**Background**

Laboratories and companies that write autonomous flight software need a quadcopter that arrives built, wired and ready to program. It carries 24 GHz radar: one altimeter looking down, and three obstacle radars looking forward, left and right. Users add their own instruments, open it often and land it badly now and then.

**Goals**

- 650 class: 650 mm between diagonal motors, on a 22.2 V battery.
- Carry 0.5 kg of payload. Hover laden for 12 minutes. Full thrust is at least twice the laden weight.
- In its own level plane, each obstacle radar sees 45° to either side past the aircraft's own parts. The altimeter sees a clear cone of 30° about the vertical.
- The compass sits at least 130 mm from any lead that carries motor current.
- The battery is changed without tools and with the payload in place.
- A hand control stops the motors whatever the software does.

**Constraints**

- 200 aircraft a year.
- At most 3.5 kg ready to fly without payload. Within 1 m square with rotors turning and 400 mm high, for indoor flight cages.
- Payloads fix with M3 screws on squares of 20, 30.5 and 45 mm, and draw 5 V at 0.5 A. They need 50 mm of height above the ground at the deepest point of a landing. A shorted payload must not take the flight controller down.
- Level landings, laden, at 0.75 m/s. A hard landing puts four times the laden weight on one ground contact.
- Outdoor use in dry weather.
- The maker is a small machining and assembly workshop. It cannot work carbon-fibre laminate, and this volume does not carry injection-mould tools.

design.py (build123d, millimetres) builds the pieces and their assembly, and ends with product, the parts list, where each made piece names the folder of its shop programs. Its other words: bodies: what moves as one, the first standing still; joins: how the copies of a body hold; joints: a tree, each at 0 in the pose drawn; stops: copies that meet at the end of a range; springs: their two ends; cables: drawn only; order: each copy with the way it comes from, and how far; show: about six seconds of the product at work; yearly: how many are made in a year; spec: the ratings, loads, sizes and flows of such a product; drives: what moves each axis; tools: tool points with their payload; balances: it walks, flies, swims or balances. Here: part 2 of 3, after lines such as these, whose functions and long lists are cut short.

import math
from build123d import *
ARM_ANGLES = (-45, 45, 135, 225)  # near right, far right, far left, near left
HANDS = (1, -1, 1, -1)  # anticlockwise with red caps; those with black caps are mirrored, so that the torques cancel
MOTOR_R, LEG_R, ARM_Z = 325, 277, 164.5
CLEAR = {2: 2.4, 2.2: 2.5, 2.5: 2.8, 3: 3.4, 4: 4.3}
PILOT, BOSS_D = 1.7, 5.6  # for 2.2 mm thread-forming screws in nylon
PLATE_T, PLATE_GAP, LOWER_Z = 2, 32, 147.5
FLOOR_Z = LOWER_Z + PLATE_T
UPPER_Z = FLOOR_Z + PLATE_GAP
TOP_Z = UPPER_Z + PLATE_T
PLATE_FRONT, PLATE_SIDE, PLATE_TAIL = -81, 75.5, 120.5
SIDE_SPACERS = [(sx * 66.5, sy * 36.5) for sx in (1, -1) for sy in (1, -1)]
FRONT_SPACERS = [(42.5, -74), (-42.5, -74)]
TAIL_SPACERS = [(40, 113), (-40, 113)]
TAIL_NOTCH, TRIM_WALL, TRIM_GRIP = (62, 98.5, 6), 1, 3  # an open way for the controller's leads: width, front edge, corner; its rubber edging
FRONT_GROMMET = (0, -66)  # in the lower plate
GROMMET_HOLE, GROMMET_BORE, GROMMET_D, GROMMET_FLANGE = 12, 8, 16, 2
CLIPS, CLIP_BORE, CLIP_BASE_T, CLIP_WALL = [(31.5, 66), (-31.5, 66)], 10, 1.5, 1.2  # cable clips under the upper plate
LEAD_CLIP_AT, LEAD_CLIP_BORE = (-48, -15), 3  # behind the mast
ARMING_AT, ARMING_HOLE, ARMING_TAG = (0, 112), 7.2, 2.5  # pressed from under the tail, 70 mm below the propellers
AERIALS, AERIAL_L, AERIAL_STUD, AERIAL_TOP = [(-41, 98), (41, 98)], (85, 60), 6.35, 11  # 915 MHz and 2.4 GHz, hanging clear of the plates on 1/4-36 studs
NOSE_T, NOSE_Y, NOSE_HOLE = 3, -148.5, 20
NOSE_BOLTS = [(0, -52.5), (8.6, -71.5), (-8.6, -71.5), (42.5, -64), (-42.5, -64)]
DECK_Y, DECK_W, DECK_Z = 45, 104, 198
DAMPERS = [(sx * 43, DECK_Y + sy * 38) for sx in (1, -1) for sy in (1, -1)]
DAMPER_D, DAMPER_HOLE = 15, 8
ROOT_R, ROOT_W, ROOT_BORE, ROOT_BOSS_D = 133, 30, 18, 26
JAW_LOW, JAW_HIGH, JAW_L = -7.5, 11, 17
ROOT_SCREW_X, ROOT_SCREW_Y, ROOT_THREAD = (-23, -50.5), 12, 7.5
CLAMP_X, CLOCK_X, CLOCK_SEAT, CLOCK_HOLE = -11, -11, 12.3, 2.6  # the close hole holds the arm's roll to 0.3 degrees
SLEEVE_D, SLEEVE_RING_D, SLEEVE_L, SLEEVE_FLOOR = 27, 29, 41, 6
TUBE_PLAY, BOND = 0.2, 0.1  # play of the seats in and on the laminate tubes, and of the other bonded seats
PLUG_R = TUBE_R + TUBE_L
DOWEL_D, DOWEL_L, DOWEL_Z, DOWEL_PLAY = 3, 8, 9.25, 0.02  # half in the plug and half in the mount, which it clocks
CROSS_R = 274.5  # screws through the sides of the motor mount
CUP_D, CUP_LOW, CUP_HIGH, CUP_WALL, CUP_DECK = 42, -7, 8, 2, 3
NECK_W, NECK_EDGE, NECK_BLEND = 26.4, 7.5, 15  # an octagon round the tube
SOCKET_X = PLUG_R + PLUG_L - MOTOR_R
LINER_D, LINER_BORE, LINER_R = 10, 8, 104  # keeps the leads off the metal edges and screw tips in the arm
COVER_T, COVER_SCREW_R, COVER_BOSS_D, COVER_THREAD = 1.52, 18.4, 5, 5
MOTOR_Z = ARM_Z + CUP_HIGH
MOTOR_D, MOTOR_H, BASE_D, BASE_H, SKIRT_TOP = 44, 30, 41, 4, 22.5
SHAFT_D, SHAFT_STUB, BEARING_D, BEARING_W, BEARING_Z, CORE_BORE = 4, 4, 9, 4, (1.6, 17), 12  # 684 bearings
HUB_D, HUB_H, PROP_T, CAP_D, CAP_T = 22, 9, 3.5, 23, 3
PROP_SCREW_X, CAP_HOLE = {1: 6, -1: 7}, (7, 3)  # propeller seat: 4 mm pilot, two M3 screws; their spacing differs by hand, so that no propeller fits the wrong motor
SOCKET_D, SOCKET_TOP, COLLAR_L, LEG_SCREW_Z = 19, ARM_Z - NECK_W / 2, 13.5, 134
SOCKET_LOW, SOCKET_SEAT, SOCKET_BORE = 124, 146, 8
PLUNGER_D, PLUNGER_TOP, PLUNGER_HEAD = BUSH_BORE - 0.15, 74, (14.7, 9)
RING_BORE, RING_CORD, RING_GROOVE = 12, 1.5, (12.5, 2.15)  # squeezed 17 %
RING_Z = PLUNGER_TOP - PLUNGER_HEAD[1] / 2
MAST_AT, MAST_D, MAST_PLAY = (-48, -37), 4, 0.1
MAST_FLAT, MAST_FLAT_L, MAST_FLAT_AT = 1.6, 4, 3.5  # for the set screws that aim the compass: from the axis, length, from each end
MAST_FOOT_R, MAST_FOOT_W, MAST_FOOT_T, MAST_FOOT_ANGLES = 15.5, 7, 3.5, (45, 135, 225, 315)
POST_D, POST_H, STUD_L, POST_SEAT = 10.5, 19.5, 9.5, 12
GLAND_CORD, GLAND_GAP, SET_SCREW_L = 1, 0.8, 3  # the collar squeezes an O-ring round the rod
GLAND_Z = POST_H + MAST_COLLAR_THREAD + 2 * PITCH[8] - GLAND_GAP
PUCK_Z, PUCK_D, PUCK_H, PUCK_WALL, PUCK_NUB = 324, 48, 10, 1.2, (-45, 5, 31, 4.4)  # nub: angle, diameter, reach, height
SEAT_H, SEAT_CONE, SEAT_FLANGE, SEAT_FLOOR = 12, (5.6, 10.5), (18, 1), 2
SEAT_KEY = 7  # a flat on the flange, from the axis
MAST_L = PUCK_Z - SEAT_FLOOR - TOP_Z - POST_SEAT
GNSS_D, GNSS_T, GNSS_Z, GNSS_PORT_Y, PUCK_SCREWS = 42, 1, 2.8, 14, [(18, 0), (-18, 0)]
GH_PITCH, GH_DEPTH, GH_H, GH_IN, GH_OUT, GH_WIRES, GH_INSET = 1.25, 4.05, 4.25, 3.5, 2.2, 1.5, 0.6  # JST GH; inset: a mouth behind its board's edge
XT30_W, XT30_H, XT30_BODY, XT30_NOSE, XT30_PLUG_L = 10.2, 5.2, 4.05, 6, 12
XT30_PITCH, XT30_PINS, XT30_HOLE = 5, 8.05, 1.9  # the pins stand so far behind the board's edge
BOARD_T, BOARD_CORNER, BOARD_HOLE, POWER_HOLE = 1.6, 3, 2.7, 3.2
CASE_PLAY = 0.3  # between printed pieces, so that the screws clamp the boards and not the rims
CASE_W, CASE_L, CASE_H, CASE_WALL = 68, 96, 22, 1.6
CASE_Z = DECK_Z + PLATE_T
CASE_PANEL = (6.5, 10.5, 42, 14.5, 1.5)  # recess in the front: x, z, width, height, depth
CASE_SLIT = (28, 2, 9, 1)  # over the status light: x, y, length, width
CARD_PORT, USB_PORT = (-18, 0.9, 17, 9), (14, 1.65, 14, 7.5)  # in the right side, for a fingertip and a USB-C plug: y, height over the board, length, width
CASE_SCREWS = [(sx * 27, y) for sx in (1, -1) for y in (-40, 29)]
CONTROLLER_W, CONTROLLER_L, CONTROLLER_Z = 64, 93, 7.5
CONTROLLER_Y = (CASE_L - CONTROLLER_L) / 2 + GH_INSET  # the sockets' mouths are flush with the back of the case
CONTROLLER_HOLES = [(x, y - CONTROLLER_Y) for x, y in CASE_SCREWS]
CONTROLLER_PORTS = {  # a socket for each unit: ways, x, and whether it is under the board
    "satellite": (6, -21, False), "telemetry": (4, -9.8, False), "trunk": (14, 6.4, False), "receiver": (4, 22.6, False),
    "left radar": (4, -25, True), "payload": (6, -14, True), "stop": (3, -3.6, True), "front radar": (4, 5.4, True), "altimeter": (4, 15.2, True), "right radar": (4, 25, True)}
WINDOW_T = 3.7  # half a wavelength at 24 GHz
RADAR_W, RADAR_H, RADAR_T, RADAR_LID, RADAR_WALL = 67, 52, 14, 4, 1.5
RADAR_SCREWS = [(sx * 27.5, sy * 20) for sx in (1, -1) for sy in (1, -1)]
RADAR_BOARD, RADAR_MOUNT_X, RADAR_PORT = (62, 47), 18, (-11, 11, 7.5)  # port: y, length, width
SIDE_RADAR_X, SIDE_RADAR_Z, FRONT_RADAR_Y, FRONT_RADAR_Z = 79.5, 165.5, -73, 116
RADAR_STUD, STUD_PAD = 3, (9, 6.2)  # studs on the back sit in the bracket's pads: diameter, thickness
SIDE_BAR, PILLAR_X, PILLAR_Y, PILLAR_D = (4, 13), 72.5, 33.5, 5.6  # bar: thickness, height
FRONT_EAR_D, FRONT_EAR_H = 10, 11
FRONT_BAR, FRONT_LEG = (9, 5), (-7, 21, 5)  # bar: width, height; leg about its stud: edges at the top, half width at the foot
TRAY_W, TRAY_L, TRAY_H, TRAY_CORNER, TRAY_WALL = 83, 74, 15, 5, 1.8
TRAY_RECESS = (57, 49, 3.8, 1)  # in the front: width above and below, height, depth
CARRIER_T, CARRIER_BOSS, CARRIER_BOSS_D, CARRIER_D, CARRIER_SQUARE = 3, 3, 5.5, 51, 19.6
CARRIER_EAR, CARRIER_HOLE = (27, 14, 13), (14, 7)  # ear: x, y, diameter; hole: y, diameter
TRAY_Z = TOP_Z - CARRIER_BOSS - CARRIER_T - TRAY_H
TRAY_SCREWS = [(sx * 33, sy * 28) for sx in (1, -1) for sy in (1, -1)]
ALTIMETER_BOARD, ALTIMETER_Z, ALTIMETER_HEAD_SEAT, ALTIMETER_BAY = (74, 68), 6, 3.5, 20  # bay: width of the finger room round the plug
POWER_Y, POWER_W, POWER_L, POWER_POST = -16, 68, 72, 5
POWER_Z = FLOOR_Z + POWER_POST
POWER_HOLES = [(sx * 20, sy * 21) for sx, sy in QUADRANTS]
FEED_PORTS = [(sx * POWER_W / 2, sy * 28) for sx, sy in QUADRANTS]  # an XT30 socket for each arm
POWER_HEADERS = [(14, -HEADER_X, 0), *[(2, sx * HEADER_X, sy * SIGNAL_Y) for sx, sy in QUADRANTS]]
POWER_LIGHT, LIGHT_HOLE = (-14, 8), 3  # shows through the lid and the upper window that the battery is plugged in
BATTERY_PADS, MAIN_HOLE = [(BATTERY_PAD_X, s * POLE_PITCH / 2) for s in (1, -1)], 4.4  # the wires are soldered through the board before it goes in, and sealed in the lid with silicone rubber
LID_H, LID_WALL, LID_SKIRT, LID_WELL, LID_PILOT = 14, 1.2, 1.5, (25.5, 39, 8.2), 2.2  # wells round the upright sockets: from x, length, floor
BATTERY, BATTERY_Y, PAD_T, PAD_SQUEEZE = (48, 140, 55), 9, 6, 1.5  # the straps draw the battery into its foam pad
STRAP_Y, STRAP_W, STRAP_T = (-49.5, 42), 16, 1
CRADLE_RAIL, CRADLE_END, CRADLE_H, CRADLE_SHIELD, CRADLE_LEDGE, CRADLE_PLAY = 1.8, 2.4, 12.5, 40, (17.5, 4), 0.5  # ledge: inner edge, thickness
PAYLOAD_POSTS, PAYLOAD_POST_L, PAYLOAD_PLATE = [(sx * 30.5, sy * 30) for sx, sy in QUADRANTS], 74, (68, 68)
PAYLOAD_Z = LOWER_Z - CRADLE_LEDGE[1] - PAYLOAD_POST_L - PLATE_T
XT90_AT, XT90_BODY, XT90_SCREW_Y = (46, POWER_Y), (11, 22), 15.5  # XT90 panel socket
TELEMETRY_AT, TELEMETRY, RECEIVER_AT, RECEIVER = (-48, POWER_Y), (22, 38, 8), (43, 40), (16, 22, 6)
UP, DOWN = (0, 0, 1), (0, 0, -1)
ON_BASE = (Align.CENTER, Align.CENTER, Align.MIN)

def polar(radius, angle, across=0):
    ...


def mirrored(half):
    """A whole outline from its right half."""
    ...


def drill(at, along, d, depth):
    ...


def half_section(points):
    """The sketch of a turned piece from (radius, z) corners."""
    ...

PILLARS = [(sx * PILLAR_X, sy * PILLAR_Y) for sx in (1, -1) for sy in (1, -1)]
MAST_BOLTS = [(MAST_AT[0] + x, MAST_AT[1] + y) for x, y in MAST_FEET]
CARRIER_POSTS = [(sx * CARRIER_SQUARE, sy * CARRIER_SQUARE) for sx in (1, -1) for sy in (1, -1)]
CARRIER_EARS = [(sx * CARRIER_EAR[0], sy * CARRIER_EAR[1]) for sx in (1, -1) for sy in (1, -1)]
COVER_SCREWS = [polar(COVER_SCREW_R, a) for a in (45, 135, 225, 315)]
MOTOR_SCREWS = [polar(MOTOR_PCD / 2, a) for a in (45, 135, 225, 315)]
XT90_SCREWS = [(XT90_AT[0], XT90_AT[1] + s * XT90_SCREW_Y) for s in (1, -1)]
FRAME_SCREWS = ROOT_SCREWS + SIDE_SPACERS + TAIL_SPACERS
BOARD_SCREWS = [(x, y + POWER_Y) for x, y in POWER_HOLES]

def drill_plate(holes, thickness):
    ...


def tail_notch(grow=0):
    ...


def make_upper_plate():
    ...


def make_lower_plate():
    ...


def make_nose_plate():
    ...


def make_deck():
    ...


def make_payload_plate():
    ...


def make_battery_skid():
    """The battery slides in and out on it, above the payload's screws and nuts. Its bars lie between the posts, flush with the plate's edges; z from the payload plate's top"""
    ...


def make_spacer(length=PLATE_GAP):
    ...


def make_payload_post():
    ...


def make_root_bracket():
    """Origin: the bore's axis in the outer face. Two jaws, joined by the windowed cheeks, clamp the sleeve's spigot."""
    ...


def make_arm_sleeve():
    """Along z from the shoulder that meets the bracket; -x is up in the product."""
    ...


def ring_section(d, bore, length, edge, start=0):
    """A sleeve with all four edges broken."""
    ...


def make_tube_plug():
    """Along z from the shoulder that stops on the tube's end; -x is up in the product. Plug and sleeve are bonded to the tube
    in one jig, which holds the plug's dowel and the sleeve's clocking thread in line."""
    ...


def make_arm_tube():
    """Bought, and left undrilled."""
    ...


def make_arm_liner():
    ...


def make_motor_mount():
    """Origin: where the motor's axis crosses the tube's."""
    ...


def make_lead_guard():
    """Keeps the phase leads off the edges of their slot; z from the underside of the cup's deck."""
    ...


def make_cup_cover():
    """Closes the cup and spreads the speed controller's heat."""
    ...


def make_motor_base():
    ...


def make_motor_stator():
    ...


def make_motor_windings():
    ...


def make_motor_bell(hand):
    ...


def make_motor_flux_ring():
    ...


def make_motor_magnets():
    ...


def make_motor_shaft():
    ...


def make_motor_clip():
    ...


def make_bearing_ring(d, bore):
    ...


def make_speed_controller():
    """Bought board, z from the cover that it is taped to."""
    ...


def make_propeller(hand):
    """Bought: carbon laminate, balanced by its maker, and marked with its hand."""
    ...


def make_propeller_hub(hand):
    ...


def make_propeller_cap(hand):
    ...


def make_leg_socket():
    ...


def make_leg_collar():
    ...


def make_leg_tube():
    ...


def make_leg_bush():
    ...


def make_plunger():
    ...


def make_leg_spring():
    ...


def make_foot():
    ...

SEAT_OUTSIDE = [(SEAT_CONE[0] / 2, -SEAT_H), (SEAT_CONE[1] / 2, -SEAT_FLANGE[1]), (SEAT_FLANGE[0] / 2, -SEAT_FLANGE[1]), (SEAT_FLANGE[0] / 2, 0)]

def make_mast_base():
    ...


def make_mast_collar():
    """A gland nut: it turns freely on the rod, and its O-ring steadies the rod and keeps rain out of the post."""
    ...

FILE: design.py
def make_mast_rod():
    """Of a hard alloy that leaves the compass alone. The two flats, milled in one set-up, face the tail."""
    with BuildPart() as rod:
        Cylinder(MAST_D / 2, MAST_L, align=ON_BASE)
        with Locations((0, MAST_FLAT, MAST_FLAT_AT), (0, MAST_FLAT, MAST_L - MAST_FLAT_AT)):
            Box(MAST_D, MAST_D, MAST_FLAT_L, align=(Align.CENTER, Align.MIN, Align.CENTER), mode=Mode.SUBTRACT)
    return rod.part


def seat_flange(grow=0):
    with BuildSketch(mode=Mode.PRIVATE) as flange:
        Circle(SEAT_FLANGE[0] / 2 + grow)
        with Locations((0, SEAT_KEY + grow)):
            Rectangle(SEAT_FLANGE[0], SEAT_FLANGE[0], align=(Align.CENTER, Align.MIN), mode=Mode.SUBTRACT)
    return flange.sketch


def make_antenna_seat():
    with BuildPart() as seat:
        revolve(half_section([(0, -SEAT_H), *SEAT_OUTSIDE, (0, 0)]), Axis.Z)
        extrude(seat_flange(), SEAT_H, dir=DOWN, mode=Mode.INTERSECT)
        drill((0, 0, -SEAT_FLOOR), DOWN, MAST_D + MAST_PLAY, SEAT_H)
        drill((0, 0, -SEAT_FLOOR - MAST_FLAT_AT), (0, 1, 0), 2.5, SEAT_CONE[1])
    return seat.part


def make_antenna_shell():
    angle, d, reach, z = PUCK_NUB
    with BuildPart() as shell:
        Cylinder(PUCK_D / 2, PUCK_H, align=ON_BASE)
        with Locations(Plane((0, 0, z), z_dir=(*polar(1, angle), 0))):
            Cylinder(d / 2, reach, align=ON_BASE)
        fillet(shell.edges(Select.NEW), 0.9)
        fillet(shell.edges().sort_by(Axis.Z)[-1], 2)
        fillet(shell.edges().sort_by(Axis.Z)[0], 0.8)
        drill((0, 0, 0), UP, PUCK_D - 2 * PUCK_WALL - 2, PUCK_H - PUCK_WALL)
        drill((0, 0, 0), UP, PUCK_D - 2 * PUCK_WALL, PUCK_WALL + CASE_PLAY)  # rebate for the floor
        bosses(PUCK_SCREWS, GNSS_Z + GNSS_T, PUCK_H - PUCK_WALL)
        drill_plate({PILOT: PUCK_SCREWS}, PUCK_H - PUCK_WALL)
    return shell.part


def make_antenna_floor():
    with BuildPart() as floor:
        Cylinder(PUCK_D / 2 - PUCK_WALL - CASE_PLAY, PUCK_WALL, align=ON_BASE)
        extrude(seat_flange(BOND + PUCK_WALL), SEAT_FLANGE[1], dir=DOWN)  # a rim that centres and keys it on the seat
        extrude(seat_flange(BOND), SEAT_FLANGE[1], dir=DOWN, mode=Mode.SUBTRACT)
        bosses(PUCK_SCREWS, 0, GNSS_Z)
        drill_plate({CLEAR[2.2]: PUCK_SCREWS}, GNSS_Z)
        with Locations((0, GNSS_PORT_Y)):
            Box(gh_width(6) + 2 * CASE_PLAY, GH_H + 2 * CASE_PLAY, PUCK_WALL, align=ON_BASE, mode=Mode.SUBTRACT)
    return floor.part


def make_gnss_module():
    with BuildPart() as module:
        Cylinder(GNSS_D / 2, GNSS_T, align=ON_BASE)
        Box(25, 25, 5, align=ON_BASE)  # ceramic patch
        with Locations((9, 0, -1.2)):
            Box(10, 10, 1.2, align=ON_BASE)  # receiver
        with Locations((-10, 0, -0.9)):
            Box(3, 3, 0.9, align=ON_BASE)  # compass
        drill_plate({CLEAR[2.2]: PUCK_SCREWS}, GNSS_T)
        add(GNSS_PORT * make_gh_socket(6))
    return module.part


# ================================================================ cases
def bosses(places, low, high, d=BOSS_D):
    with Locations(*[(x, y, low) for x, y in places]):
        Cylinder(d / 2, high - low, align=ON_BASE)


def make_board(width, length, holes, d):
    with BuildPart() as board:
        with BuildSketch():
            RectangleRounded(width, length, BOARD_CORNER)
        extrude(amount=BOARD_T)
        drill_plate({d: holes}, BOARD_T)
    return board.part


def make_controller_cover():
    x, z, width, height, depth = CASE_PANEL
    seat = CONTROLLER_Z + BOARD_T
    with BuildPart() as cover:
        with BuildSketch(Plane.XY.offset(CASE_PLAY)):
            RectangleRounded(CASE_W, CASE_L, 1.5)
        extrude(amount=CASE_H - CASE_PLAY)
        chamfer(cover.edges().group_by(Axis.Z)[-1], 0.4)
        Box(CASE_W - 2 * CASE_WALL, CASE_L - 2 * CASE_WALL, CASE_H - CASE_WALL, align=ON_BASE, mode=Mode.SUBTRACT)
        with Locations((x, depth - CASE_L / 2, z)):
            Box(width + 2.4, 2.4, height + 2.4)  # backs the recess
        with Locations((x, -CASE_L / 2, z)):
            Box(width, 2 * depth, height, mode=Mode.SUBTRACT)
        with Locations((*CASE_SLIT[:2], CASE_H)):
            Box(*CASE_SLIT[2:], 3 * CASE_WALL, mode=Mode.SUBTRACT)
        with Locations((0, CASE_L / 2)):  # open to the two rows of sockets
            Box(CASE_W - 2 * CASE_WALL, 3 * CASE_WALL, seat + GH_H + CASE_PLAY, align=ON_BASE, mode=Mode.SUBTRACT)
        with Locations((0, CASE_L / 2, CASE_H - 4.5)), GridLocations(5, 0, 11, 1):
            Box(2.4, 3 * CASE_WALL, 4, mode=Mode.SUBTRACT)  # vents
        with BuildSketch(Plane.YZ.offset(CASE_W / 2)):
            for y, over, length, width in (CARD_PORT, USB_PORT):
                with Locations((y, seat + over)):
                    SlotOverall(length, width)
            with Locations((CARD_PORT[0], 0)):
                Rectangle(CARD_PORT[2], seat + CARD_PORT[1], align=(Align.CENTER, Align.MIN))  # open to the rim, so that the board goes in with its card
        extrude(amount=-CASE_WALL, mode=Mode.SUBTRACT)
        bosses(CASE_SCREWS, seat, CASE_H - CASE_WALL)
        for x, y in CASE_SCREWS:
            drill((x, y, seat), UP, PILOT, 8)
    return cover.part


def make_controller_base():
    with BuildPart() as base:
        with BuildSketch():
            RectangleRounded(CASE_W - 2 * (CASE_WALL + CASE_PLAY), CASE_L - 2 * (CASE_WALL + CASE_PLAY), 1)
            with GridLocations(5, 0, 7, 1):
                SlotOverall(44, 2, rotation=90, mode=Mode.SUBTRACT)  # air inlets
        extrude(amount=CASE_WALL)
        bosses(CASE_SCREWS, 0, CONTROLLER_Z)
        drill_plate({CLEAR[2.2]: CASE_SCREWS}, CONTROLLER_Z)
    return base.part


def make_controller_board():
    return make_board(CONTROLLER_W, CONTROLLER_L, CONTROLLER_HOLES, BOARD_HOLE)


def make_power_board():
    with BuildPart() as board:
        add(make_board(POWER_W, POWER_L, POWER_HOLES, POWER_HOLE))
        pins = [(x - math.copysign(XT30_PINS, x), y + s * XT30_PITCH / 2) for x, y in FEED_PORTS for s in (1, -1)]
        drill_plate({MAIN_HOLE: BATTERY_PADS, XT30_HOLE: pins}, BOARD_T)
    return board.part


def make_power_lid():
    """Shuts dropped screws and rain out of the battery's bus; z from the lower plate"""
    width, length, seat = POWER_W + 2 * CASE_PLAY, POWER_L + 2 * CASE_PLAY, POWER_POST + BOARD_T
    x, well, floor = LID_WELL
    with BuildPart() as lid:
        with BuildSketch(Plane.XY.offset(LID_SKIRT)):
            RectangleRounded(width + 2 * LID_WALL, length + 2 * LID_WALL, BOARD_CORNER + LID_WALL)
        extrude(amount=LID_H - LID_SKIRT)
        with BuildSketch():
            RectangleRounded(width, length, BOARD_CORNER)
        extrude(amount=LID_H - LID_WALL, mode=Mode.SUBTRACT)
        with Locations(*[(s * (x - LID_WALL + width / 2) / 2, 0, floor - LID_WALL) for s in (1, -1)]):
            Box(width / 2 - x + LID_WALL, well + 2 * LID_WALL, LID_H - floor, align=ON_BASE)
        with Locations(*[(s * (x + width / 2), 0, floor) for s in (1, -1)]):
            Box(width, well, LID_H, align=ON_BASE, mode=Mode.SUBTRACT)
        for ways, *at in POWER_HEADERS:
            with Locations(tuple(at)):
                Box(GH_H + 2 * CASE_PLAY, gh_width(ways) + 2 * CASE_PLAY, LID_H, align=ON_BASE, mode=Mode.SUBTRACT)
        with Locations(*FEED_PORTS):
            Box(3 * LID_WALL, XT30_W + 2 * CASE_PLAY, seat + XT30_H + CASE_PLAY, align=ON_BASE, mode=Mode.SUBTRACT)
        with Locations(*[(0, s * length / 2, seat + 3) for s in (1, -1)]), GridLocations(4, 0, 10, 1):
            Box(1.5, 3 * LID_WALL, 4, mode=Mode.SUBTRACT)  # vents
        bosses(POWER_HOLES, seat, LID_H - LID_WALL, 7)
        drill_plate({MAIN_HOLE + 3: BATTERY_PADS, LID_PILOT: POWER_HOLES, LIGHT_HOLE: [POWER_LIGHT]}, LID_H)
    return lid.part


def make_radar_board():
    return make_board(*RADAR_BOARD, RADAR_SCREWS, BOARD_HOLE)


def make_altimeter_board():
    return make_board(*ALTIMETER_BOARD, TRAY_SCREWS, BOARD_HOLE)


RADAR_MOUNTS = [(RADAR_MOUNT_X, 0), (-RADAR_MOUNT_X, 0)]
RADAR_HEAD_SEAT = 2  # screw heads lie below the back


def make_radar_lid():
    """z from the radar's back toward its beam. The board lies on the bosses, its parts facing the lid."""
    with BuildPart() as lid:
        with BuildSketch():
            RectangleRounded(RADAR_W, RADAR_H, 1)
        extrude(amount=RADAR_LID)
        with Locations((0, 0, RADAR_WALL)):
            Box(RADAR_W - 2 * RADAR_WALL, RADAR_H - 2 * RADAR_WALL, RADAR_LID, align=ON_BASE, mode=Mode.SUBTRACT)
        bosses(RADAR_SCREWS, 0, RADAR_LID, 7)
        bosses(RADAR_MOUNTS, -RADAR_STUD, RADAR_LID)
        chamfer(lid.edges().group_by(Axis.Z)[0], 0.5)
        for x, y in RADAR_MOUNTS:
            drill((x, y, -RADAR_STUD), UP, PILOT, RADAR_STUD + RADAR_LID)
        drill_plate({CLEAR[2.2]: RADAR_SCREWS}, RADAR_LID)
        drill_plate({4.7: RADAR_SCREWS}, RADAR_HEAD_SEAT)
        with Locations((0, RADAR_PORT[0])):
            Box(*RADAR_PORT[1:], RADAR_LID, align=ON_BASE, mode=Mode.SUBTRACT)
    return lid.part


def make_radar_shell():
    seat = RADAR_LID + BOARD_T
    with BuildPart() as shell:
        with BuildSketch(Plane.XY.offset(RADAR_LID + CASE_PLAY)):
            RectangleRounded(RADAR_W, RADAR_H, 1)
        extrude(amount=RADAR_T - RADAR_LID - CASE_PLAY)
        chamfer(shell.edges().group_by(Axis.Z)[0], 0.3)
        Box(RADAR_W - 2 * RADAR_WALL, RADAR_H - 2 * RADAR_WALL, RADAR_T - WINDOW_T, align=ON_BASE, mode=Mode.SUBTRACT)
        bosses(RADAR_SCREWS, seat, RADAR_T - WINDOW_T)
        for x, y in RADAR_SCREWS:
            drill((x, y, seat), UP, PILOT, 7)
    return shell.part


def stud_pad(at, along):
    """Takes a radar's stud and its screw."""
    with Locations(Plane(at, z_dir=along)):
        Cylinder(STUD_PAD[0] / 2, STUD_PAD[1], align=ON_BASE)
    drill(at, along, BOSS_D + 2 * CASE_PLAY, RADAR_STUD)
    drill(at, along, CLEAR[2.2], STUD_PAD[1])


def make_side_bracket():
    """Stands between the plates and carries a side radar; z from the lower plate."""
    z = SIDE_RADAR_Z - FLOOR_Z
    with BuildPart() as bracket:
        with BuildSketch():
            with Locations((PILLAR_X, PILLAR_Y), (PILLAR_X, -PILLAR_Y)):
                Circle(PILLAR_D / 2)
                Rectangle(SIDE_RADAR_X - PILLAR_X, PILLAR_D, align=(Align.MIN, Align.CENTER))
        extrude(amount=PLATE_GAP)
        with Locations((SIDE_RADAR_X - SIDE_BAR[0] / 2, 0, z)):
            Box(SIDE_BAR[0], 2 * PILLAR_Y, SIDE_BAR[1])
        for s in (1, -1):
            stud_pad((SIDE_RADAR_X, s * RADAR_MOUNT_X, z), (-1, 0, 0))
            drill((PILLAR_X, s * PILLAR_Y, 0), UP, PILOT, PLATE_GAP)
    return bracket.part


def make_front_bracket():
    """Hangs the forward radar from the front spacers' screws; z from the lower plate's underside."""
    (x, y), z, (inner, outer, foot) = FRONT_SPACERS[0], FRONT_RADAR_Z - LOWER_Z, FRONT_LEG
    with BuildPart() as bracket:
        with BuildSketch(), Locations((0, y)):
            SlotOverall(2 * x + FRONT_BAR[0], FRONT_BAR[0])
            with Locations((0, FRONT_GROMMET[1] - y)):
                Circle(GROMMET_D / 2 + 0.5, mode=Mode.SUBTRACT)
        extrude(amount=-FRONT_BAR[1])
        bosses(FRONT_SPACERS, -FRONT_EAR_H, 0, FRONT_EAR_D)
        with BuildSketch(Plane.XZ.offset(-FRONT_RADAR_Y)):
            for s in (1, -1):
                Polygon(*[(s * (RADAR_MOUNT_X + u), v) for u, v in ((inner, 0), (-foot, z - foot), (foot, z - foot), (outer, 0))[::s]], align=None)
        extrude(amount=-STUD_PAD[1])
        for s in (1, -1):
            drill((s * x, y, 0), DOWN, CLEAR[2.5], FRONT_EAR_H)
            stud_pad((s * RADAR_MOUNT_X, FRONT_RADAR_Y, z), (0, 1, 0))
    return bracket.part


def tray_outline(inset=0):
    with BuildSketch(mode=Mode.PRIVATE) as outline:
        Rectangle(TRAY_W - 2 * inset, TRAY_L - 2 * inset)
        chamfer(outline.vertices(), TRAY_CORNER - inset * 0.6)
    return outline.sketch


def make_altimeter_housing():
    above, below, height, depth = TRAY_RECESS
    seat, bay = ALTIMETER_Z + BOARD_T, (TRAY_L - ALTIMETER_BOARD[1]) / 2 + GH_INSET
    with BuildPart() as housing:
        extrude(tray_outline(), TRAY_H, dir=UP)
        extrude(tray_outline(TRAY_WALL), TRAY_H - TRAY_WALL, dir=UP, mode=Mode.SUBTRACT)
        with Locations((0, 1.5 - TRAY_L / 2 + depth, TRAY_H - height - 1.2)):
            Box(above + 2, 3, height, align=ON_BASE)  # backs the recess
        with BuildSketch(Plane.XZ.offset(TRAY_L / 2)):
            Polygon(*mirrored([(below / 2, TRAY_H - height), (above / 2, TRAY_H)]), align=None)
        extrude(amount=-depth, mode=Mode.SUBTRACT)
        bosses(TRAY_SCREWS, seat, TRAY_H - TRAY_WALL)
        bosses(CARRIER_EARS, seat + 0.4, TRAY_H - TRAY_WALL)
        for x, y in TRAY_SCREWS:
            drill((x, y, seat), UP, PILOT, 6.2)
        drill_plate({PILOT: CARRIER_EARS}, TRAY_H)
        with Locations((0, TRAY_L / 2 - TRAY_WALL, seat + CASE_PLAY)):  # a bay in which the plug and its latch stand free
            Box(ALTIMETER_BAY + 2 * TRAY_WALL, bay, TRAY_H - seat - CASE_PLAY, align=(Align.CENTER, Align.MAX, Align.MIN))
        with Locations((0, TRAY_L / 2, seat)):
            Box(ALTIMETER_BAY, 2 * bay, TRAY_H, align=ON_BASE, mode=Mode.SUBTRACT)
            Box(gh_width(4) + 2 * CASE_PLAY, 4 * bay, GH_H + CASE_PLAY, align=ON_BASE, mode=Mode.SUBTRACT)
    return housing.part


def make_altimeter_window():
    with BuildPart() as window:
        extrude(tray_outline(TRAY_WALL + CASE_PLAY), WINDOW_T, dir=UP)
        bosses(TRAY_SCREWS, 0, ALTIMETER_Z, 6.5)
        drill_plate({CLEAR[2.2]: TRAY_SCREWS}, ALTIMETER_Z)
        drill_plate({4.7: TRAY_SCREWS}, ALTIMETER_HEAD_SEAT)
    return window.part


def make_altimeter_carrier():
    with BuildPart() as carrier:
        with BuildSketch():
            Circle(CARRIER_D / 2)
            with Locations(*CARRIER_EARS):
                Circle(CARRIER_EAR[2] / 2)
            with Locations(*CARRIER_POSTS):
                Circle(CARRIER_BOSS_D / 2 + 1.5)
            offset(amount=2.5)
            offset(amount=-2.5)  # leaves the cutter's radius in the inside corners
        extrude(amount=CARRIER_T)
        bosses(CARRIER_POSTS, CARRIER_T, CARRIER_T + CARRIER_BOSS, CARRIER_BOSS_D)
        drill_plate({2.5: CARRIER_POSTS}, CARRIER_T + CARRIER_BOSS)
        drill_plate({CLEAR[2.2]: CARRIER_EARS, CARRIER_HOLE[1]: [(0, CARRIER_HOLE[0])]}, CARRIER_T)
    return carrier.part


def make_battery_cradle():
    """Stops the battery at both ends, and shields it from screw heads; z from the lower plate's underside"""
    half, (ledge, thick) = BATTERY[0] / 2 + STRAP_T + CASE_PLAY, CRADLE_LEDGE
    front, back = [BATTERY_Y + s * (BATTERY[1] / 2 + CRADLE_PLAY) for s in (-1, 1)]
    first, last = STRAP_Y[0] + STRAP_W / 2 + CRADLE_PLAY, STRAP_Y[1] - STRAP_W / 2 - CRADLE_PLAY
    with BuildPart() as cradle:
        with BuildSketch(Plane.YZ):
            Polygon((front - CRADLE_END, 0), (front - CRADLE_END, -CRADLE_SHIELD), (front, -CRADLE_SHIELD), (first, -CRADLE_H),
                    (back + CRADLE_END, -CRADLE_H), (back + CRADLE_END, -CRADLE_H / 2), (back - 18, 0), align=None)
        extrude(amount=half + CRADLE_RAIL, both=True)
        with BuildSketch(), Locations((0, BATTERY_Y)):
            RectangleRounded(2 * half, back - front, 1.5)
        extrude(amount=-CRADLE_SHIELD, mode=Mode.SUBTRACT)
        with BuildSketch():  # ledges, and ears that the payload posts clamp to the plate
            with Locations(*[(s * (ledge + half) / 2, (first + last) / 2) for s in (1, -1)]):
                Rectangle(half - ledge, last - first)
            with Locations(*PAYLOAD_POSTS):
                Circle(4.5)
        extrude(amount=-thick)
        for places, d in ((PAYLOAD_POSTS, CLEAR[2.5]), (BOARD_SCREWS, 6.6)):
            for x, y in places:
                drill((x, y, 0), DOWN, d, thick)
        drill((*FRONT_GROMMET, 0), DOWN, GROMMET_D + 1, GROMMET_FLANGE + CRADLE_PLAY)
    return cradle.part


def make_battery_pad():
    with BuildPart() as pad:
        with BuildSketch():
            RectangleRounded(BATTERY[0] - 14, BATTERY[1] - 32, 4)
        extrude(amount=PAD_T)
    return pad.part


# ================================================================ bought parts
def make_screw(d, length, head_d, head_h, key, style):
    """Origin under the head, or at the top of a countersunk one; the shank points to -z."""
    r, rim, tip = d / 2, head_d / 2, 0.12 * d
    head = {"cap": [(r, 0), (rim, 0), (rim, 0.9 * head_h), (rim - 0.1 * head_h, head_h), (0, head_h)],
            "button": [(r, 0), (rim, 0), (rim, 0.15 * head_h), (0.88 * rim, 0.48 * head_h), (0.68 * rim, 0.8 * head_h), (0.44 * rim, head_h), (0, head_h)],
            "pan": [(r, 0), (rim, 0), (rim, 0.55 * head_h), (0.66 * rim, head_h), (0, head_h)],
            "sunk": [(r, -head_h), (rim, 0), (0, 0)]}[style]
    point = [(0, -length), (0.2, -length), (r, 0.8 * d - length)] if style == "pan" else [(0, -length), (r - tip, -length), (r, tip - length)]
    with BuildPart() as screw:
        revolve(half_section(point + head), Axis.Z)
        with BuildSketch(Plane.XY.offset(head[-1][1])):
            if style == "pan":
                Rectangle(key, 0.5)
                Rectangle(0.5, key)
            else:
                RegularPolygon(key / 2, 6, major_radius=False)
        extrude(amount=-0.6 * head_h, mode=Mode.SUBTRACT)
    return screw.part


def make_button_screw(d, length):
    return make_screw(d, length, *{2.5: (4.7, 1.4, 1.5), 3: (5.7, 1.65, 2)}[d], "button")


def make_cap_screw(d, length):
    return make_screw(d, length, *{2: (3.8, 2, 1.5), 2.5: (4.5, 2.5, 2), 3: (5.5, 3, 2.5), 4: (7, 4, 3)}[d], "cap")


def make_tapping_screw(length, d=2.2):
    return make_screw(d, length, *{2.2: (4.2, 1.8), 2.9: (5.6, 2.4)}[d], 2, "pan")


def make_pin(d, length):
    with BuildPart() as pin:
        Cylinder(d / 2, length, align=ON_BASE)
        chamfer(pin.edges().filter_by(GeomType.CIRCLE), 0.3)
    return pin.part


def make_set_screw():
    """Origin in its socket end; it points to -z."""
    with BuildPart() as screw:
        Cylinder(1.25, SET_SCREW_L, align=(Align.CENTER, Align.CENTER, Align.MAX))
        chamfer(screw.edges().sort_by(Axis.Z)[0], 0.3)
        with BuildSketch():
            RegularPolygon(0.65, 6, major_radius=False)
        extrude(amount=-1.2, mode=Mode.SUBTRACT)
    return screw.part


def make_nut(d, flats, height):
    with BuildPart() as nut:
        with BuildSketch():
            RegularPolygon(flats / 2, 6, major_radius=False)
            Circle(d / 2, mode=Mode.SUBTRACT)
        extrude(amount=height)
    return nut.part


def make_board_post():
    with BuildPart() as post:
        revolve(half_section(ring_section(6, 3.2, POWER_POST, 0.2)), Axis.Z)
    return post.part


def make_light_plug():
    """Clear, and closes the power lid's hole over the light; z from the lid's top."""
    with BuildPart() as plug:
        Cylinder(LIGHT_HOLE / 2 + 1, 1, align=ON_BASE)
        Cylinder((LIGHT_HOLE - BOND) / 2, 3, align=(Align.CENTER, Align.CENTER, Align.MAX))
    return plug.part


def make_o_ring(bore, cord):
    with BuildPart() as ring:
        Torus((bore + cord) / 2, cord / 2)
    return ring.part


def make_grommet():
    """z from the plate's underside."""
    with BuildPart() as grommet:
        with Locations((0, 0, -GROMMET_FLANGE / 2), (0, 0, PLATE_T + GROMMET_FLANGE / 2)):
            Cylinder(GROMMET_D / 2, GROMMET_FLANGE)
        fillet(grommet.edges().filter_by(GeomType.CIRCLE), 0.4 * GROMMET_FLANGE)
        Cylinder(GROMMET_HOLE / 2, PLATE_T, align=ON_BASE)
        drill((0, 0, -GROMMET_FLANGE), UP, GROMMET_BORE, PLATE_T + 2 * GROMMET_FLANGE)
    return grommet.part


def make_edge_trim():
    """Rubber channel, as it lies round the tail notch; z from the plate's underside."""
    with BuildPart() as trim:
        extrude(Pos(0, 0, -TRIM_WALL) * tail_notch(TRIM_GRIP), PLATE_T + 2 * TRIM_WALL, dir=UP)
        extrude(tail_notch(TRIM_GRIP + 1), PLATE_T, dir=UP, mode=Mode.SUBTRACT)
        extrude(tail_notch(), PLATE_T, dir=UP)
        extrude(tail_notch(-TRIM_WALL), PLATE_T + TRIM_WALL, both=True, mode=Mode.SUBTRACT)
        split(bisect_by=Plane.XZ.offset(-PLATE_TAIL))
    return trim.part


def clip_drop(bore):
    return CLIP_BASE_T + bore / 2 + 1


def make_cable_clip(bore):
    """z from the face that it sticks to; the leads are pushed in through the gap."""
    with BuildPart() as clip:
        Box(max(bore + 4, 10), max(bore + 4, 10), CLIP_BASE_T, align=(Align.CENTER, Align.CENTER, Align.MAX))
        with BuildSketch(Plane.XZ):
            Rectangle(bore / 2, clip_drop(bore), align=(Align.CENTER, Align.MAX))
            with Locations((0, -clip_drop(bore))):
                Circle(bore / 2 + CLIP_WALL)
                Circle(bore / 2, mode=Mode.SUBTRACT)
                Rectangle(0.4 * bore, bore, align=(Align.CENTER, Align.MAX), mode=Mode.SUBTRACT)
        extrude(amount=3, both=True)
    return clip.part


def make_aerial(length):
    """z from the lower plate's underside."""
    with BuildPart() as aerial:
        revolve(half_section([(0, -length), (2, -length), (3, 1.5 - length), (4, -20), (4.5, -18), (4.5, 0), (AERIAL_STUD / 2, 0), (AERIAL_STUD / 2, 6), (1.6, 6), (1.6, AERIAL_TOP), (0, AERIAL_TOP)]), Axis.Z)
    return aerial.part


def gh_width(ways):
    return GH_PITCH * (ways - 1) + 4.5


def make_gh_socket(ways):
    """Origin on the board under the mouth, which opens to +y. Contacts and solder tails are left out"""
    inward = (Align.CENTER, Align.MAX, Align.MIN)
    with BuildPart() as socket:
        Box(gh_width(ways), GH_DEPTH, GH_H, align=inward)
        with Locations((0, 0, GH_WIRES - 1.05)):
            Box(gh_width(ways) - 1.9, GH_IN, 2.1, align=inward, mode=Mode.SUBTRACT)
            Box(2.5, GH_IN, 3.15, align=inward, mode=Mode.SUBTRACT)  # the latch's way, which keys the plug
        with Locations((0, -0.75, GH_WIRES)):
            Box(2.5, 1.2, GH_H, align=inward, mode=Mode.SUBTRACT)  # the catch
    return socket.part


def make_gh_plug(ways):
    """As it sits in its socket."""
    with BuildPart() as plug:
        with Locations((0, (GH_OUT - GH_IN) / 2, GH_WIRES)):
            Box(gh_width(ways) - 2, GH_IN + GH_OUT, 2)
        with BuildSketch(Plane.YZ):  # latch, barb and thumb pad
            Polygon((-GH_IN, 2.5), (0.5 - GH_IN, 2.5), (0.5 - GH_IN, 3.15), (GH_OUT, 3.15), (GH_OUT, 4.1), (0.8, 4.1), (0.8, 3.55), (-0.8, 3.55), (-0.8, 3.95), (-1.8, 3.55), (-GH_IN, 3.55), align=None)
        extrude(amount=1.2, both=True)
    return plug.part


def xt30_section(inset):
    """Keyed by the two cut corners at its minus pole."""
    with BuildSketch(mode=Mode.PRIVATE) as section:
        with Locations((0, XT30_H / 2)):
            Rectangle(XT30_W - 2 * inset, XT30_H - 2 * inset)
        chamfer(section.vertices().group_by(Axis.X)[0], 1.2)
    return Plane.XZ * section.sketch


def make_feed_socket():
    """Origin on the board's edge; the nose points to +y, and plus is at +x."""
    with BuildPart() as socket:
        extrude(xt30_section(0), XT30_BODY, dir=(0, -1, 0))
        extrude(xt30_section(0.8), XT30_NOSE, dir=(0, 1, 0))
        with Locations(*[(s * XT30_PITCH / 2, -XT30_PINS) for s in (1, -1)]):
            with Locations((0, 0, -BOARD_T - 1)):
                Cylinder(XT30_HOLE / 2 - 0.05, BOARD_T + 1 + XT30_H / 2, align=ON_BASE)
            with Locations((0, -1.1, XT30_H / 2)):
                Box(2.2, XT30_PINS - XT30_BODY + 1.1, 2.2, align=(Align.CENTER, Align.MIN, Align.CENTER))
    return socket.part


def make_feed_plug():
    with BuildPart() as plug:
        extrude(xt30_section(0), XT30_PLUG_L, dir=(0, 1, 0))
        extrude(xt30_section(0.82), XT30_NOSE + 0.2, dir=(0, 1, 0), mode=Mode.SUBTRACT)
    return plug.part

def make_damper():
    """Hollow silicone ball that buttons into two plates; z from the upper plate's top."""
    gap, r, neck = DECK_Z - TOP_Z, DAMPER_D / 2, DAMPER_HOLE / 2
    lower = [(2.5, -PLATE_T - 2), (r - 1, -PLATE_T - 2), (r, -PLATE_T - 1), (r, -PLATE_T), (neck, -PLATE_T), (neck, 0), (r - 0.5, 0), (r - 0.5, 1.5), (r - 2, 2.2)]
    with BuildPart() as damper:
        with BuildSketch(Plane.XZ):
            with BuildLine():
                Polyline((4, 4), (2.5, 1.5), *lower)
                ThreePointArc(lower[-1], (r, gap / 2), (r - 2, gap - 2.2))
                Polyline((4, gap - 4), (2.5, gap - 1.5), *[(x, gap - z) for x, z in lower])
                ThreePointArc((4, 4), (r - 2, gap / 2), (4, gap - 4))
            make_face()
        revolve(axis=Axis.Z)
    return damper.part


def make_block(size, edge):
    with BuildPart() as block:
        Box(*size, align=ON_BASE)
        fillet(block.edges(), edge)
    return block.part


def make_battery_strap():
    """z from the battery's underside; it loops over the lower plate."""
    height = BATTERY[2] + PAD_T - PAD_SQUEEZE + PLATE_T
    with BuildPart() as strap:
        with BuildSketch(Plane.XZ), Locations((0, height / 2)):
            RectangleRounded(BATTERY[0] + 2 * STRAP_T, height + 2 * STRAP_T, 2)
            RectangleRounded(BATTERY[0], height, 1, mode=Mode.SUBTRACT)
        extrude(amount=STRAP_W / 2, both=True)
    return strap.part


XT90_FLANGE, XT90_TOP, XT90_MOUTH, XT90_PLUG_L = 4, 9, 8, 14


def make_battery_socket():
    """z from the lower plate's top; the mouth opens downward."""
    with BuildPart() as socket:
        with BuildSketch():
            SlotOverall(2 * XT90_SCREW_Y + 8, XT90_BODY[0], rotation=90)
        extrude(amount=XT90_FLANGE)
        with BuildSketch(Plane.XY.offset(-XT90_MOUTH)):
            RectangleRounded(*XT90_BODY, 2)
        extrude(amount=XT90_MOUTH + XT90_TOP)  # up to the top of the hood over its solder cups
        extrude(Pos(0, 0, -XT90_MOUTH) * plug_key(), XT90_MOUTH, dir=UP, mode=Mode.SUBTRACT)
        drill_plate({2.5: [(0, XT90_SCREW_Y), (0, -XT90_SCREW_Y)]}, XT90_FLANGE)
    return socket.part


def plug_key(tight=0):
    with BuildSketch(mode=Mode.PRIVATE) as key:
        Rectangle(XT90_BODY[0] - 2 + tight, XT90_BODY[1] - 2 + tight)
        chamfer(key.vertices().group_by(Axis.Y)[0], 2.5)
    return key.sketch


def make_battery_plug():
    with BuildPart() as plug:
        extrude(plug_key(0.04), XT90_MOUTH, dir=DOWN)
        with BuildSketch(Plane.XY.offset(-XT90_MOUTH)):
            RectangleRounded(*XT90_BODY, 2)
        extrude(amount=-XT90_PLUG_L)
    return plug.part


def make_arming_button():
    with BuildPart() as button:
        revolve(half_section([(0, -14), (4.75, -14), (4.75, -PLATE_T), (3.5, -PLATE_T), (3.5, 3), (2, 3), (2, 8), (0, 8)]), Axis.Z)
        with Locations((0, 0, -16.5)), GridLocations(ARMING_TAG, 0, 3, 1):
            Box(1.5, 0.6, 5.1)  # tags: ARM, common and STOP
    return button.part


# ================================================================ places
ARMS = [Rot(0, 0, angle) for angle in ARM_ANGLES]
OUTWARD, FLIP = Rot(0, 90, 0), Rot(180, 0, 0)
LEFT, RIGHT = Rot(-90, 0, 0), Rot(90, 0, 0)  # a screw's head toward +y or -y
ROOTS = [arm * Pos(ROOT_R, 0, ARM_Z) for arm in ARMS]
CUPS = [arm * Pos(MOTOR_R, 0, ARM_Z) for arm in ARMS]
MOTORS = [arm * Pos(MOTOR_R, 0, MOTOR_Z) for arm in ARMS]
ROTORS = [motor * Rot(0, 0, 90) for motor in MOTORS]
LEGS = [arm * Pos(LEG_R, 0, 0) for arm in ARMS]
SIDES = [Rot(0, 0, 0), Rot(0, 0, 180)]
RADARS = [*[side * Location(Plane((SIDE_RADAR_X, 0, SIDE_RADAR_Z), x_dir=(0, 1, 0), z_dir=(1, 0, 0))) for side in SIDES],
          Location(Plane((0, FRONT_RADAR_Y, FRONT_RADAR_Z), x_dir=(-1, 0, 0), z_dir=(0, -1, 0)))]
MAST, TRAY, CASE = Pos(*MAST_AT, TOP_Z), Pos(0, NOSE_Y, TRAY_Z), Pos(0, DECK_Y, CASE_Z)
PUCK = Pos(*MAST_AT, PUCK_Z)
BATTERY_Z = LOWER_Z - PAD_T + PAD_SQUEEZE - BATTERY[2]
CONTROLLER, POWER, ALTIMETER = CASE * Pos(0, CONTROLLER_Y, CONTROLLER_Z), Pos(0, POWER_Y, POWER_Z), TRAY * Pos(0, 0, ALTIMETER_Z)
RADAR_BOARDS = [radar * Pos(0, 0, RADAR_LID + BOARD_T) * Rot(0, 180, 0) for radar in RADARS]

# each socket's mouth; an upright one is placed by the middle of its foot
UPRIGHT = Location(Plane((0, -GH_H / 2, GH_DEPTH), x_dir=(-1, 0, 0), z_dir=(0, 1, 0)))
GNSS_PORT = Pos(0, GNSS_PORT_Y) * Rot(0, 180, 0) * UPRIGHT
PORTS = {name: CONTROLLER * Pos(x, CONTROLLER_L / 2 - GH_INSET, 0 if under else BOARD_T) * Rot(0, 180 * under, 0) for name, (_, x, under) in CONTROLLER_PORTS.items()}
SERIAL_PORTS = [name for name, (ways, *_) in CONTROLLER_PORTS.items() if ways == 4]
TRUNK_PORT, *SIGNAL_PORTS = [POWER * Pos(x, y, BOARD_T) * Rot(0, 0, -math.copysign(90, x)) * UPRIGHT for _, x, y in POWER_HEADERS]
FEEDS = [POWER * Pos(x, y, BOARD_T) * Rot(0, 0, -math.copysign(90, x)) for x, y in FEED_PORTS]
RADAR_PORTS = [board * Pos(0, RADAR_PORT[0], BOARD_T) * UPRIGHT for board in RADAR_BOARDS]
ALTIMETER_PORT, PUCK_PORT = ALTIMETER * Pos(0, ALTIMETER_BOARD[1] / 2 - GH_INSET, BOARD_T), PUCK * Pos(0, 0, GNSS_Z) * GNSS_PORT

if __name__ == "__main__":
    bracket, sleeve, arm_tube, plug, mount, cover = make_root_bracket(), make_arm_sleeve(), make_arm_tube(), make_tube_plug(), make_motor_mount(), make_cup_cover()
    base, stator, windings, flux_ring, magnets = make_motor_base(), make_motor_stator(), make_motor_windings(), make_motor_flux_ring(), make_motor_magnets()
    shaft, clip, outer_ring, inner_ring = make_motor_shaft(), make_motor_clip(), make_bearing_ring(BEARING_D, 5.7), make_bearing_ring(5.6, SHAFT_D)
    esc = make_speed_controller()
    bell, hub, cap, propeller = ({hand: make(hand) for hand in (1, -1)} for make in (make_motor_bell, make_propeller_hub, make_propeller_cap, make_propeller))
    socket, collar, leg_tube, bush, plunger = make_leg_socket(), make_leg_collar(), make_leg_tube(), make_leg_bush(), make_plunger()
    spring, o_ring, foot, spacer, damper = make_leg_spring(), make_o_ring(RING_BORE, RING_CORD), make_foot(), make_spacer(), make_damper()
    radar_lid, radar_shell, radar_board, side_bracket = make_radar_lid(), make_radar_shell(), make_radar_board(), make_side_bracket()
    strap, post, cable_clip, liner, guard = make_battery_strap(), make_board_post(), make_cable_clip(CLIP_BORE), make_arm_liner(), make_lead_guard()
    dowel, set_screw, payload_post, feed_socket, feed_plug = make_pin(DOWEL_D, DOWEL_L), make_set_screw(), make_payload_post(), make_feed_socket(), make_feed_plug()
    gh_socket, gh_plug = ({ways: make(ways) for ways in (2, 3, 4, 6, 14)} for make in (make_gh_socket, make_gh_plug))
    button = {size: make_button_screw(*size) for size in ((2.5, 5), (2.5, 6), (2.5, 8), (2.5, 12), (2.5, 20), (3, 6))}
    socket_head = {size: make_cap_screw(*size) for size in ((2, 5), (2.5, 6), (3, 16), (4, 12))}
    tapping = {length: make_tapping_screw(length) for length in (8, 9.5, 16)}
    sunk, small_nut, aerial_nut, board_screw = make_screw(3, 20, 6.72, 1.86, 2, "sunk"), make_nut(2.5, 5, 2), make_nut(AERIAL_STUD, 7.9, 1.8), make_tapping_screw(16, 2.9)

    assembly = Compound(children=[
        Pos(0, 0, LOWER_Z) * make_lower_plate(),  # Lower plate-1
        Pos(0, 0, UPPER_Z) * make_upper_plate(),  # Upper plate-1
        Pos(0, 0, TOP_Z) * make_nose_plate(),  # Nose plate-1
        *[Pos(x, y, FLOOR_Z) * spacer for x, y in SIDE_SPACERS + TAIL_SPACERS + FRONT_SPACERS],  # Spacer
        *[Pos(x, y, LOWER_Z) * FLIP * button[2.5, 8] for x, y in FRAME_SCREWS],  # Lower plate screw
        *[Pos(x, y, TOP_Z) * button[2.5, 8] for x, y in FRAME_SCREWS],  # Upper plate screw
        *[Pos(x, y, TOP_Z + NOSE_T) * button[2.5, 12] for x, y in FRONT_SPACERS],  # Nose screw
        *[Pos(x, y, TOP_Z + NOSE_T) * button[2.5, 8] for x, y in NOSE_BOLTS],  # Nose bolt
        *[Pos(x, y, UPPER_Z) * FLIP * small_nut for x, y in NOSE_BOLTS],  # Nose nut
        *[root * bracket for root in ROOTS],  # Root bracket
        *[root * Pos(CLAMP_X, s * ROOT_SCREW_Y, JAW_LOW) * FLIP * socket_head[3, 16] for root in ROOTS for s in (1, -1)],  # Clamp screw
        *[root * Pos(CLOCK_X, 0, CLOCK_SEAT) * socket_head[2.5, 6] for root in ROOTS],  # Clocking screw
        *[root * OUTWARD * sleeve for root in ROOTS],  # Arm sleeve
        *[root * Pos(SLEEVE_FLOOR, 0, 0) * OUTWARD * arm_tube for root in ROOTS],  # Arm tube
        *[arm * Pos(PLUG_R, 0, ARM_Z) * OUTWARD * plug for arm in ARMS],  # Tube plug
        *[cup * Pos(SOCKET_X - DOWEL_L / 2, 0, DOWEL_Z) * OUTWARD * dowel for cup in CUPS],  # Mount dowel
        *[arm * Pos(LINER_R, 0, ARM_Z) * OUTWARD * liner for arm in ARMS],  # Arm liner
        *[cup * mount for cup in CUPS],  # Motor mount
        *[cup * Pos(0, 0, CUP_HIGH - CUP_DECK) * guard for cup in CUPS],  # Lead guard
        *[cup * Pos(CROSS_R - MOTOR_R, s * NECK_W / 2, 0) * turn * button[2.5, 6] for cup in CUPS for s, turn in ((1, LEFT), (-1, RIGHT))],  # Mount screw
        *[cup * Pos(0, 0, CUP_LOW - COVER_T) * cover for cup in CUPS],  # Cup cover
        *[cup * Pos(x, y, CUP_LOW - COVER_T) * FLIP * socket_head[2, 5] for cup in CUPS for x, y in COVER_SCREWS],  # Cover screw
        *[cup * Pos(0, 0, CUP_LOW) * esc for cup in CUPS],  # Speed controller
        *[motor * Pos(x, y, -CUP_DECK) * FLIP * button[3, 6] for motor in MOTORS for x, y in MOTOR_SCREWS],  # Motor screw
        *[motor * base for motor in MOTORS],  # Motor base
        *[motor * stator for motor in MOTORS],  # Motor stator
        *[motor * windings for motor in MOTORS],  # Motor windings
        *[motor * Pos(0, 0, z) * outer_ring for motor in MOTORS for z in BEARING_Z],  # Motor bearing outer ring
        *[rotor * Pos(0, 0, z) * inner_ring for rotor in ROTORS for z in BEARING_Z],  # Motor bearing inner ring
        *[rotor * bell[1] for rotor in ROTORS[0::2]],  # Anticlockwise bell
        *[rotor * bell[-1] for rotor in ROTORS[1::2]],  # Clockwise bell
        *[rotor * flux_ring for rotor in ROTORS],  # Motor flux ring
        *[rotor * magnets for rotor in ROTORS],  # Motor magnets
        *[rotor * shaft for rotor in ROTORS],  # Motor shaft
        *[rotor * Pos(0, 0, BEARING_Z[0] - 0.6) * clip for rotor in ROTORS],  # Motor clip
        *[rotor * Pos(0, 0, MOTOR_H) * hub[1] for rotor in ROTORS[0::2]],  # Red hub
        *[rotor * Pos(0, 0, MOTOR_H) * hub[-1] for rotor in ROTORS[1::2]],  # Black hub
        *[rotor * Pos(0, 0, MOTOR_H + HUB_H) * propeller[1] for rotor in ROTORS[0::2]],  # Anticlockwise propeller
        *[rotor * Pos(0, 0, MOTOR_H + HUB_H) * propeller[-1] for rotor in ROTORS[1::2]],  # Clockwise propeller
        *[rotor * Pos(0, 0, MOTOR_H + HUB_H + PROP_T) * cap[1] for rotor in ROTORS[0::2]],  # Red cap
        *[rotor * Pos(0, 0, MOTOR_H + HUB_H + PROP_T) * cap[-1] for rotor in ROTORS[1::2]],  # Black cap
        *[rotor * Pos(s * PROP_SCREW_X[hand], 0, MOTOR_H + HUB_H + PROP_T + CAP_T - 0.04) * sunk for rotor, hand in zip(ROTORS, HANDS) for s in (1, -1)],  # Propeller screw
        *[leg * socket for leg in LEGS],  # Leg socket
        *[leg * Pos(0, 0, SOCKET_SEAT) * FLIP * socket_head[4, 12] for leg in LEGS],  # Leg bolt
        *[leg * collar for leg in LEGS],  # Leg collar
        *[leg * Pos(0, s * SOCKET_D / 2, LEG_SCREW_Z) * turn * button[2.5, 5] for leg in LEGS for s, turn in ((1, LEFT), (-1, RIGHT))],  # Leg screw
        *[leg * leg_tube for leg in LEGS],  # Leg tube
        *[leg * bush for leg in LEGS],  # Leg bush
        *[leg * plunger for leg in LEGS],  # Plunger
        *[leg * Pos(0, 0, RING_Z) * o_ring for leg in LEGS],  # Friction ring
        *[leg * Pos(0, 0, PLUNGER_TOP) * spring for leg in LEGS],  # Leg spring
        *[leg * foot for leg in LEGS],  # Foot
        MAST * make_mast_base(),  # Mast base-1
        *[Pos(x, y, TOP_Z + MAST_FOOT_T) * button[2.5, 8] for x, y in MAST_BOLTS],  # Mast bolt
        *[Pos(x, y, UPPER_Z) * FLIP * Rot(0, 0, 15) * small_nut for x, y in MAST_BOLTS],  # Mast nut
        MAST * Pos(0, 0, POST_H) * make_mast_collar(),  # Mast collar-1
        MAST * Pos(0, 0, POST_SEAT) * make_mast_rod(),  # Mast rod-1
        MAST * Pos(0, 0, GLAND_Z + GLAND_GAP / 2) * make_o_ring(MAST_D, GLAND_CORD),  # Gland ring-1
        *[MAST * Pos(0, MAST_FLAT + SET_SCREW_L, POST_SEAT + z) * LEFT * set_screw for z in (MAST_FLAT_AT, MAST_L - MAST_FLAT_AT)],  # Mast set screw
        PUCK * make_antenna_seat(),  # Antenna seat-1
        PUCK * make_antenna_floor(),  # Antenna floor-1
        PUCK * Pos(0, 0, GNSS_Z) * make_gnss_module(),  # Satellite receiver-1
        PUCK * make_antenna_shell(),  # Antenna shell-1
        *[PUCK * Pos(x, y) * FLIP * tapping[8] for x, y in PUCK_SCREWS],  # Antenna screw
        *[Pos(x, y, TOP_Z) * damper for x, y in DAMPERS],  # Damper
        Pos(0, DECK_Y, DECK_Z) * make_deck(),  # Deck-1
        CASE * make_controller_base(),  # Controller base-1
        CONTROLLER * make_controller_board(),  # Controller board-1
        CASE * make_controller_cover(),  # Controller cover-1
        *[CASE * Pos(x, y, -PLATE_T) * FLIP * tapping[16] for x, y in CASE_SCREWS],  # Controller screw
        *[radar * radar_lid for radar in RADARS],  # Radar lid
        *[board * radar_board for board in RADAR_BOARDS],  # Radar board
        *[radar * radar_shell for radar in RADARS],  # Radar shell
        *[radar * Pos(x, y, RADAR_HEAD_SEAT) * FLIP * tapping[9.5] for radar in RADARS for x, y in RADAR_SCREWS],  # Radar screw
        *[radar * Pos(x, y, -STUD_PAD[1]) * FLIP * tapping[9.5] for radar in RADARS for x, y in RADAR_MOUNTS],  # Radar mounting screw
        *[side * Pos(0, 0, FLOOR_Z) * side_bracket for side in SIDES],  # Side bracket
        *[Pos(x, y, LOWER_Z) * FLIP * tapping[9.5] for x, y in PILLARS],  # Lower pillar screw
        *[Pos(x, y, TOP_Z) * tapping[9.5] for x, y in PILLARS],  # Upper pillar screw
        Pos(0, 0, LOWER_Z) * make_front_bracket(),  # Front bracket-1
        *[Pos(x, y, LOWER_Z - FRONT_EAR_H) * FLIP * button[2.5, 20] for x, y in FRONT_SPACERS],  # Front bracket screw
        TRAY * make_altimeter_housing(),  # Altimeter housing-1
        ALTIMETER * make_altimeter_board(),  # Altimeter board-1
        TRAY * make_altimeter_window(),  # Altimeter window-1
        *[TRAY * Pos(x, y, ALTIMETER_HEAD_SEAT) * FLIP * tapping[9.5] for x, y in TRAY_SCREWS],  # Altimeter screw
        TRAY * Pos(0, 0, TRAY_H) * make_altimeter_carrier(),  # Altimeter carrier-1
        *[TRAY * Pos(x, y, TRAY_H + CARRIER_T) * tapping[9.5] for x, y in CARRIER_EARS],  # Carrier screw
        *[Pos(x, y + NOSE_Y, TOP_Z + NOSE_T) * button[2.5, 8] for x, y in CARRIER_POSTS],  # Carrier bolt
        POWER * make_power_board(),  # Power board-1
        Pos(0, POWER_Y, FLOOR_Z) * make_power_lid(),  # Power lid-1
        Pos(0, POWER_Y, FLOOR_Z) * Pos(*POWER_LIGHT, LID_H) * make_light_plug(),  # Light plug-1
        *[Pos(x, y, FLOOR_Z) * post for x, y in BOARD_SCREWS],  # Board post
        *[Pos(x, y, LOWER_Z) * FLIP * board_screw for x, y in BOARD_SCREWS],  # Board screw
        Pos(*XT90_AT, FLOOR_Z) * make_battery_socket(),  # Battery socket-1
        *[Pos(x, y, LOWER_Z) * FLIP * button[2.5, 6] for x, y in XT90_SCREWS],  # Socket screw
        Pos(*XT90_AT, FLOOR_Z) * make_battery_plug(),  # Battery plug-1
        Pos(0, BATTERY_Y - 7, LOWER_Z - PAD_T) * make_battery_pad(),  # Battery pad-1
        Pos(0, BATTERY_Y, BATTERY_Z) * make_block(BATTERY, 3),  # Battery-1
        *[Pos(0, y, BATTERY_Z) * strap for y in STRAP_Y],  # Battery strap
        Pos(0, 0, LOWER_Z) * make_battery_cradle(),  # Battery cradle-1
        *[Pos(x, y, FLOOR_Z) * button[2.5, 12] for x, y in PAYLOAD_POSTS],  # Cradle screw
        *[Pos(x, y, PAYLOAD_Z + PLATE_T) * payload_post for x, y in PAYLOAD_POSTS],  # Payload post
        Pos(0, 0, PAYLOAD_Z) * make_payload_plate(),  # Payload plate-1
        Pos(0, 0, PAYLOAD_Z + PLATE_T) * make_battery_skid(),  # Battery skid-1
        *[Pos(x, y, PAYLOAD_Z) * FLIP * button[2.5, 8] for x, y in PAYLOAD_POSTS],  # Payload screw
        Pos(*TELEMETRY_AT, FLOOR_Z) * make_block(TELEMETRY, 1),  # Telemetry radio-1
        Pos(*RECEIVER_AT, FLOOR_Z) * make_block(RECEIVER, 1),  # Radio receiver-1
        Pos(*AERIALS[0], LOWER_Z) * make_aerial(AERIAL_L[0]),  # Telemetry aerial-1
        Pos(*AERIALS[1], LOWER_Z) * make_aerial(AERIAL_L[1]),  # Control aerial-1
        *[Pos(x, y, FLOOR_Z) * aerial_nut for x, y in AERIALS],  # Aerial nut
        Pos(*ARMING_AT, LOWER_Z) * FLIP * make_arming_button(),  # Arming button-1
        Pos(*ARMING_AT, LOWER_Z) * FLIP * make_nut(7, 10, 2),  # Button nut-1
        Pos(*FRONT_GROMMET, LOWER_Z) * make_grommet(),  # Grommet-1
        Pos(0, 0, UPPER_Z) * make_edge_trim(),  # Edge trim-1
        *[Pos(x, y, UPPER_Z) * cable_clip for x, y in CLIPS],  # Cable clip
        Pos(*LEAD_CLIP_AT, TOP_Z) * FLIP * make_cable_clip(LEAD_CLIP_BORE),  # Lead clip-1
        *[feed * feed_socket for feed in FEEDS],  # Feed socket
        *[feed * feed_plug for feed in FEEDS],  # Feed plug
        PORTS["trunk"] * gh_socket[14],  # Trunk socket-1
        TRUNK_PORT * gh_socket[14],  # Trunk header-1
        *[port * gh_plug[14] for port in (PORTS["trunk"], TRUNK_PORT)],  # Trunk plug
        *[PORTS[name] * gh_socket[6] for name in ("satellite", "payload")],  # Wide socket
        *[port * gh_plug[6] for port in (PORTS["satellite"], PUCK_PORT)],  # Wide plug
        *[port * gh_socket[4] for port in (*[PORTS[name] for name in SERIAL_PORTS], ALTIMETER_PORT)],  # Serial socket
        *[port * gh_socket[4] for port in RADAR_PORTS],  # Serial header
        *[port * gh_plug[4] for port in (*[PORTS[name] for name in SERIAL_PORTS], ALTIMETER_PORT, *RADAR_PORTS)],  # Serial plug
        PORTS["stop"] * gh_socket[3],  # Stop socket-1
        PORTS["stop"] * gh_plug[3],  # Stop plug-1
        *[port * gh_socket[2] for port in SIGNAL_PORTS],  # Signal header
        *[port * gh_plug[2] for port in SIGNAL_PORTS],  # Signal plug
    ])
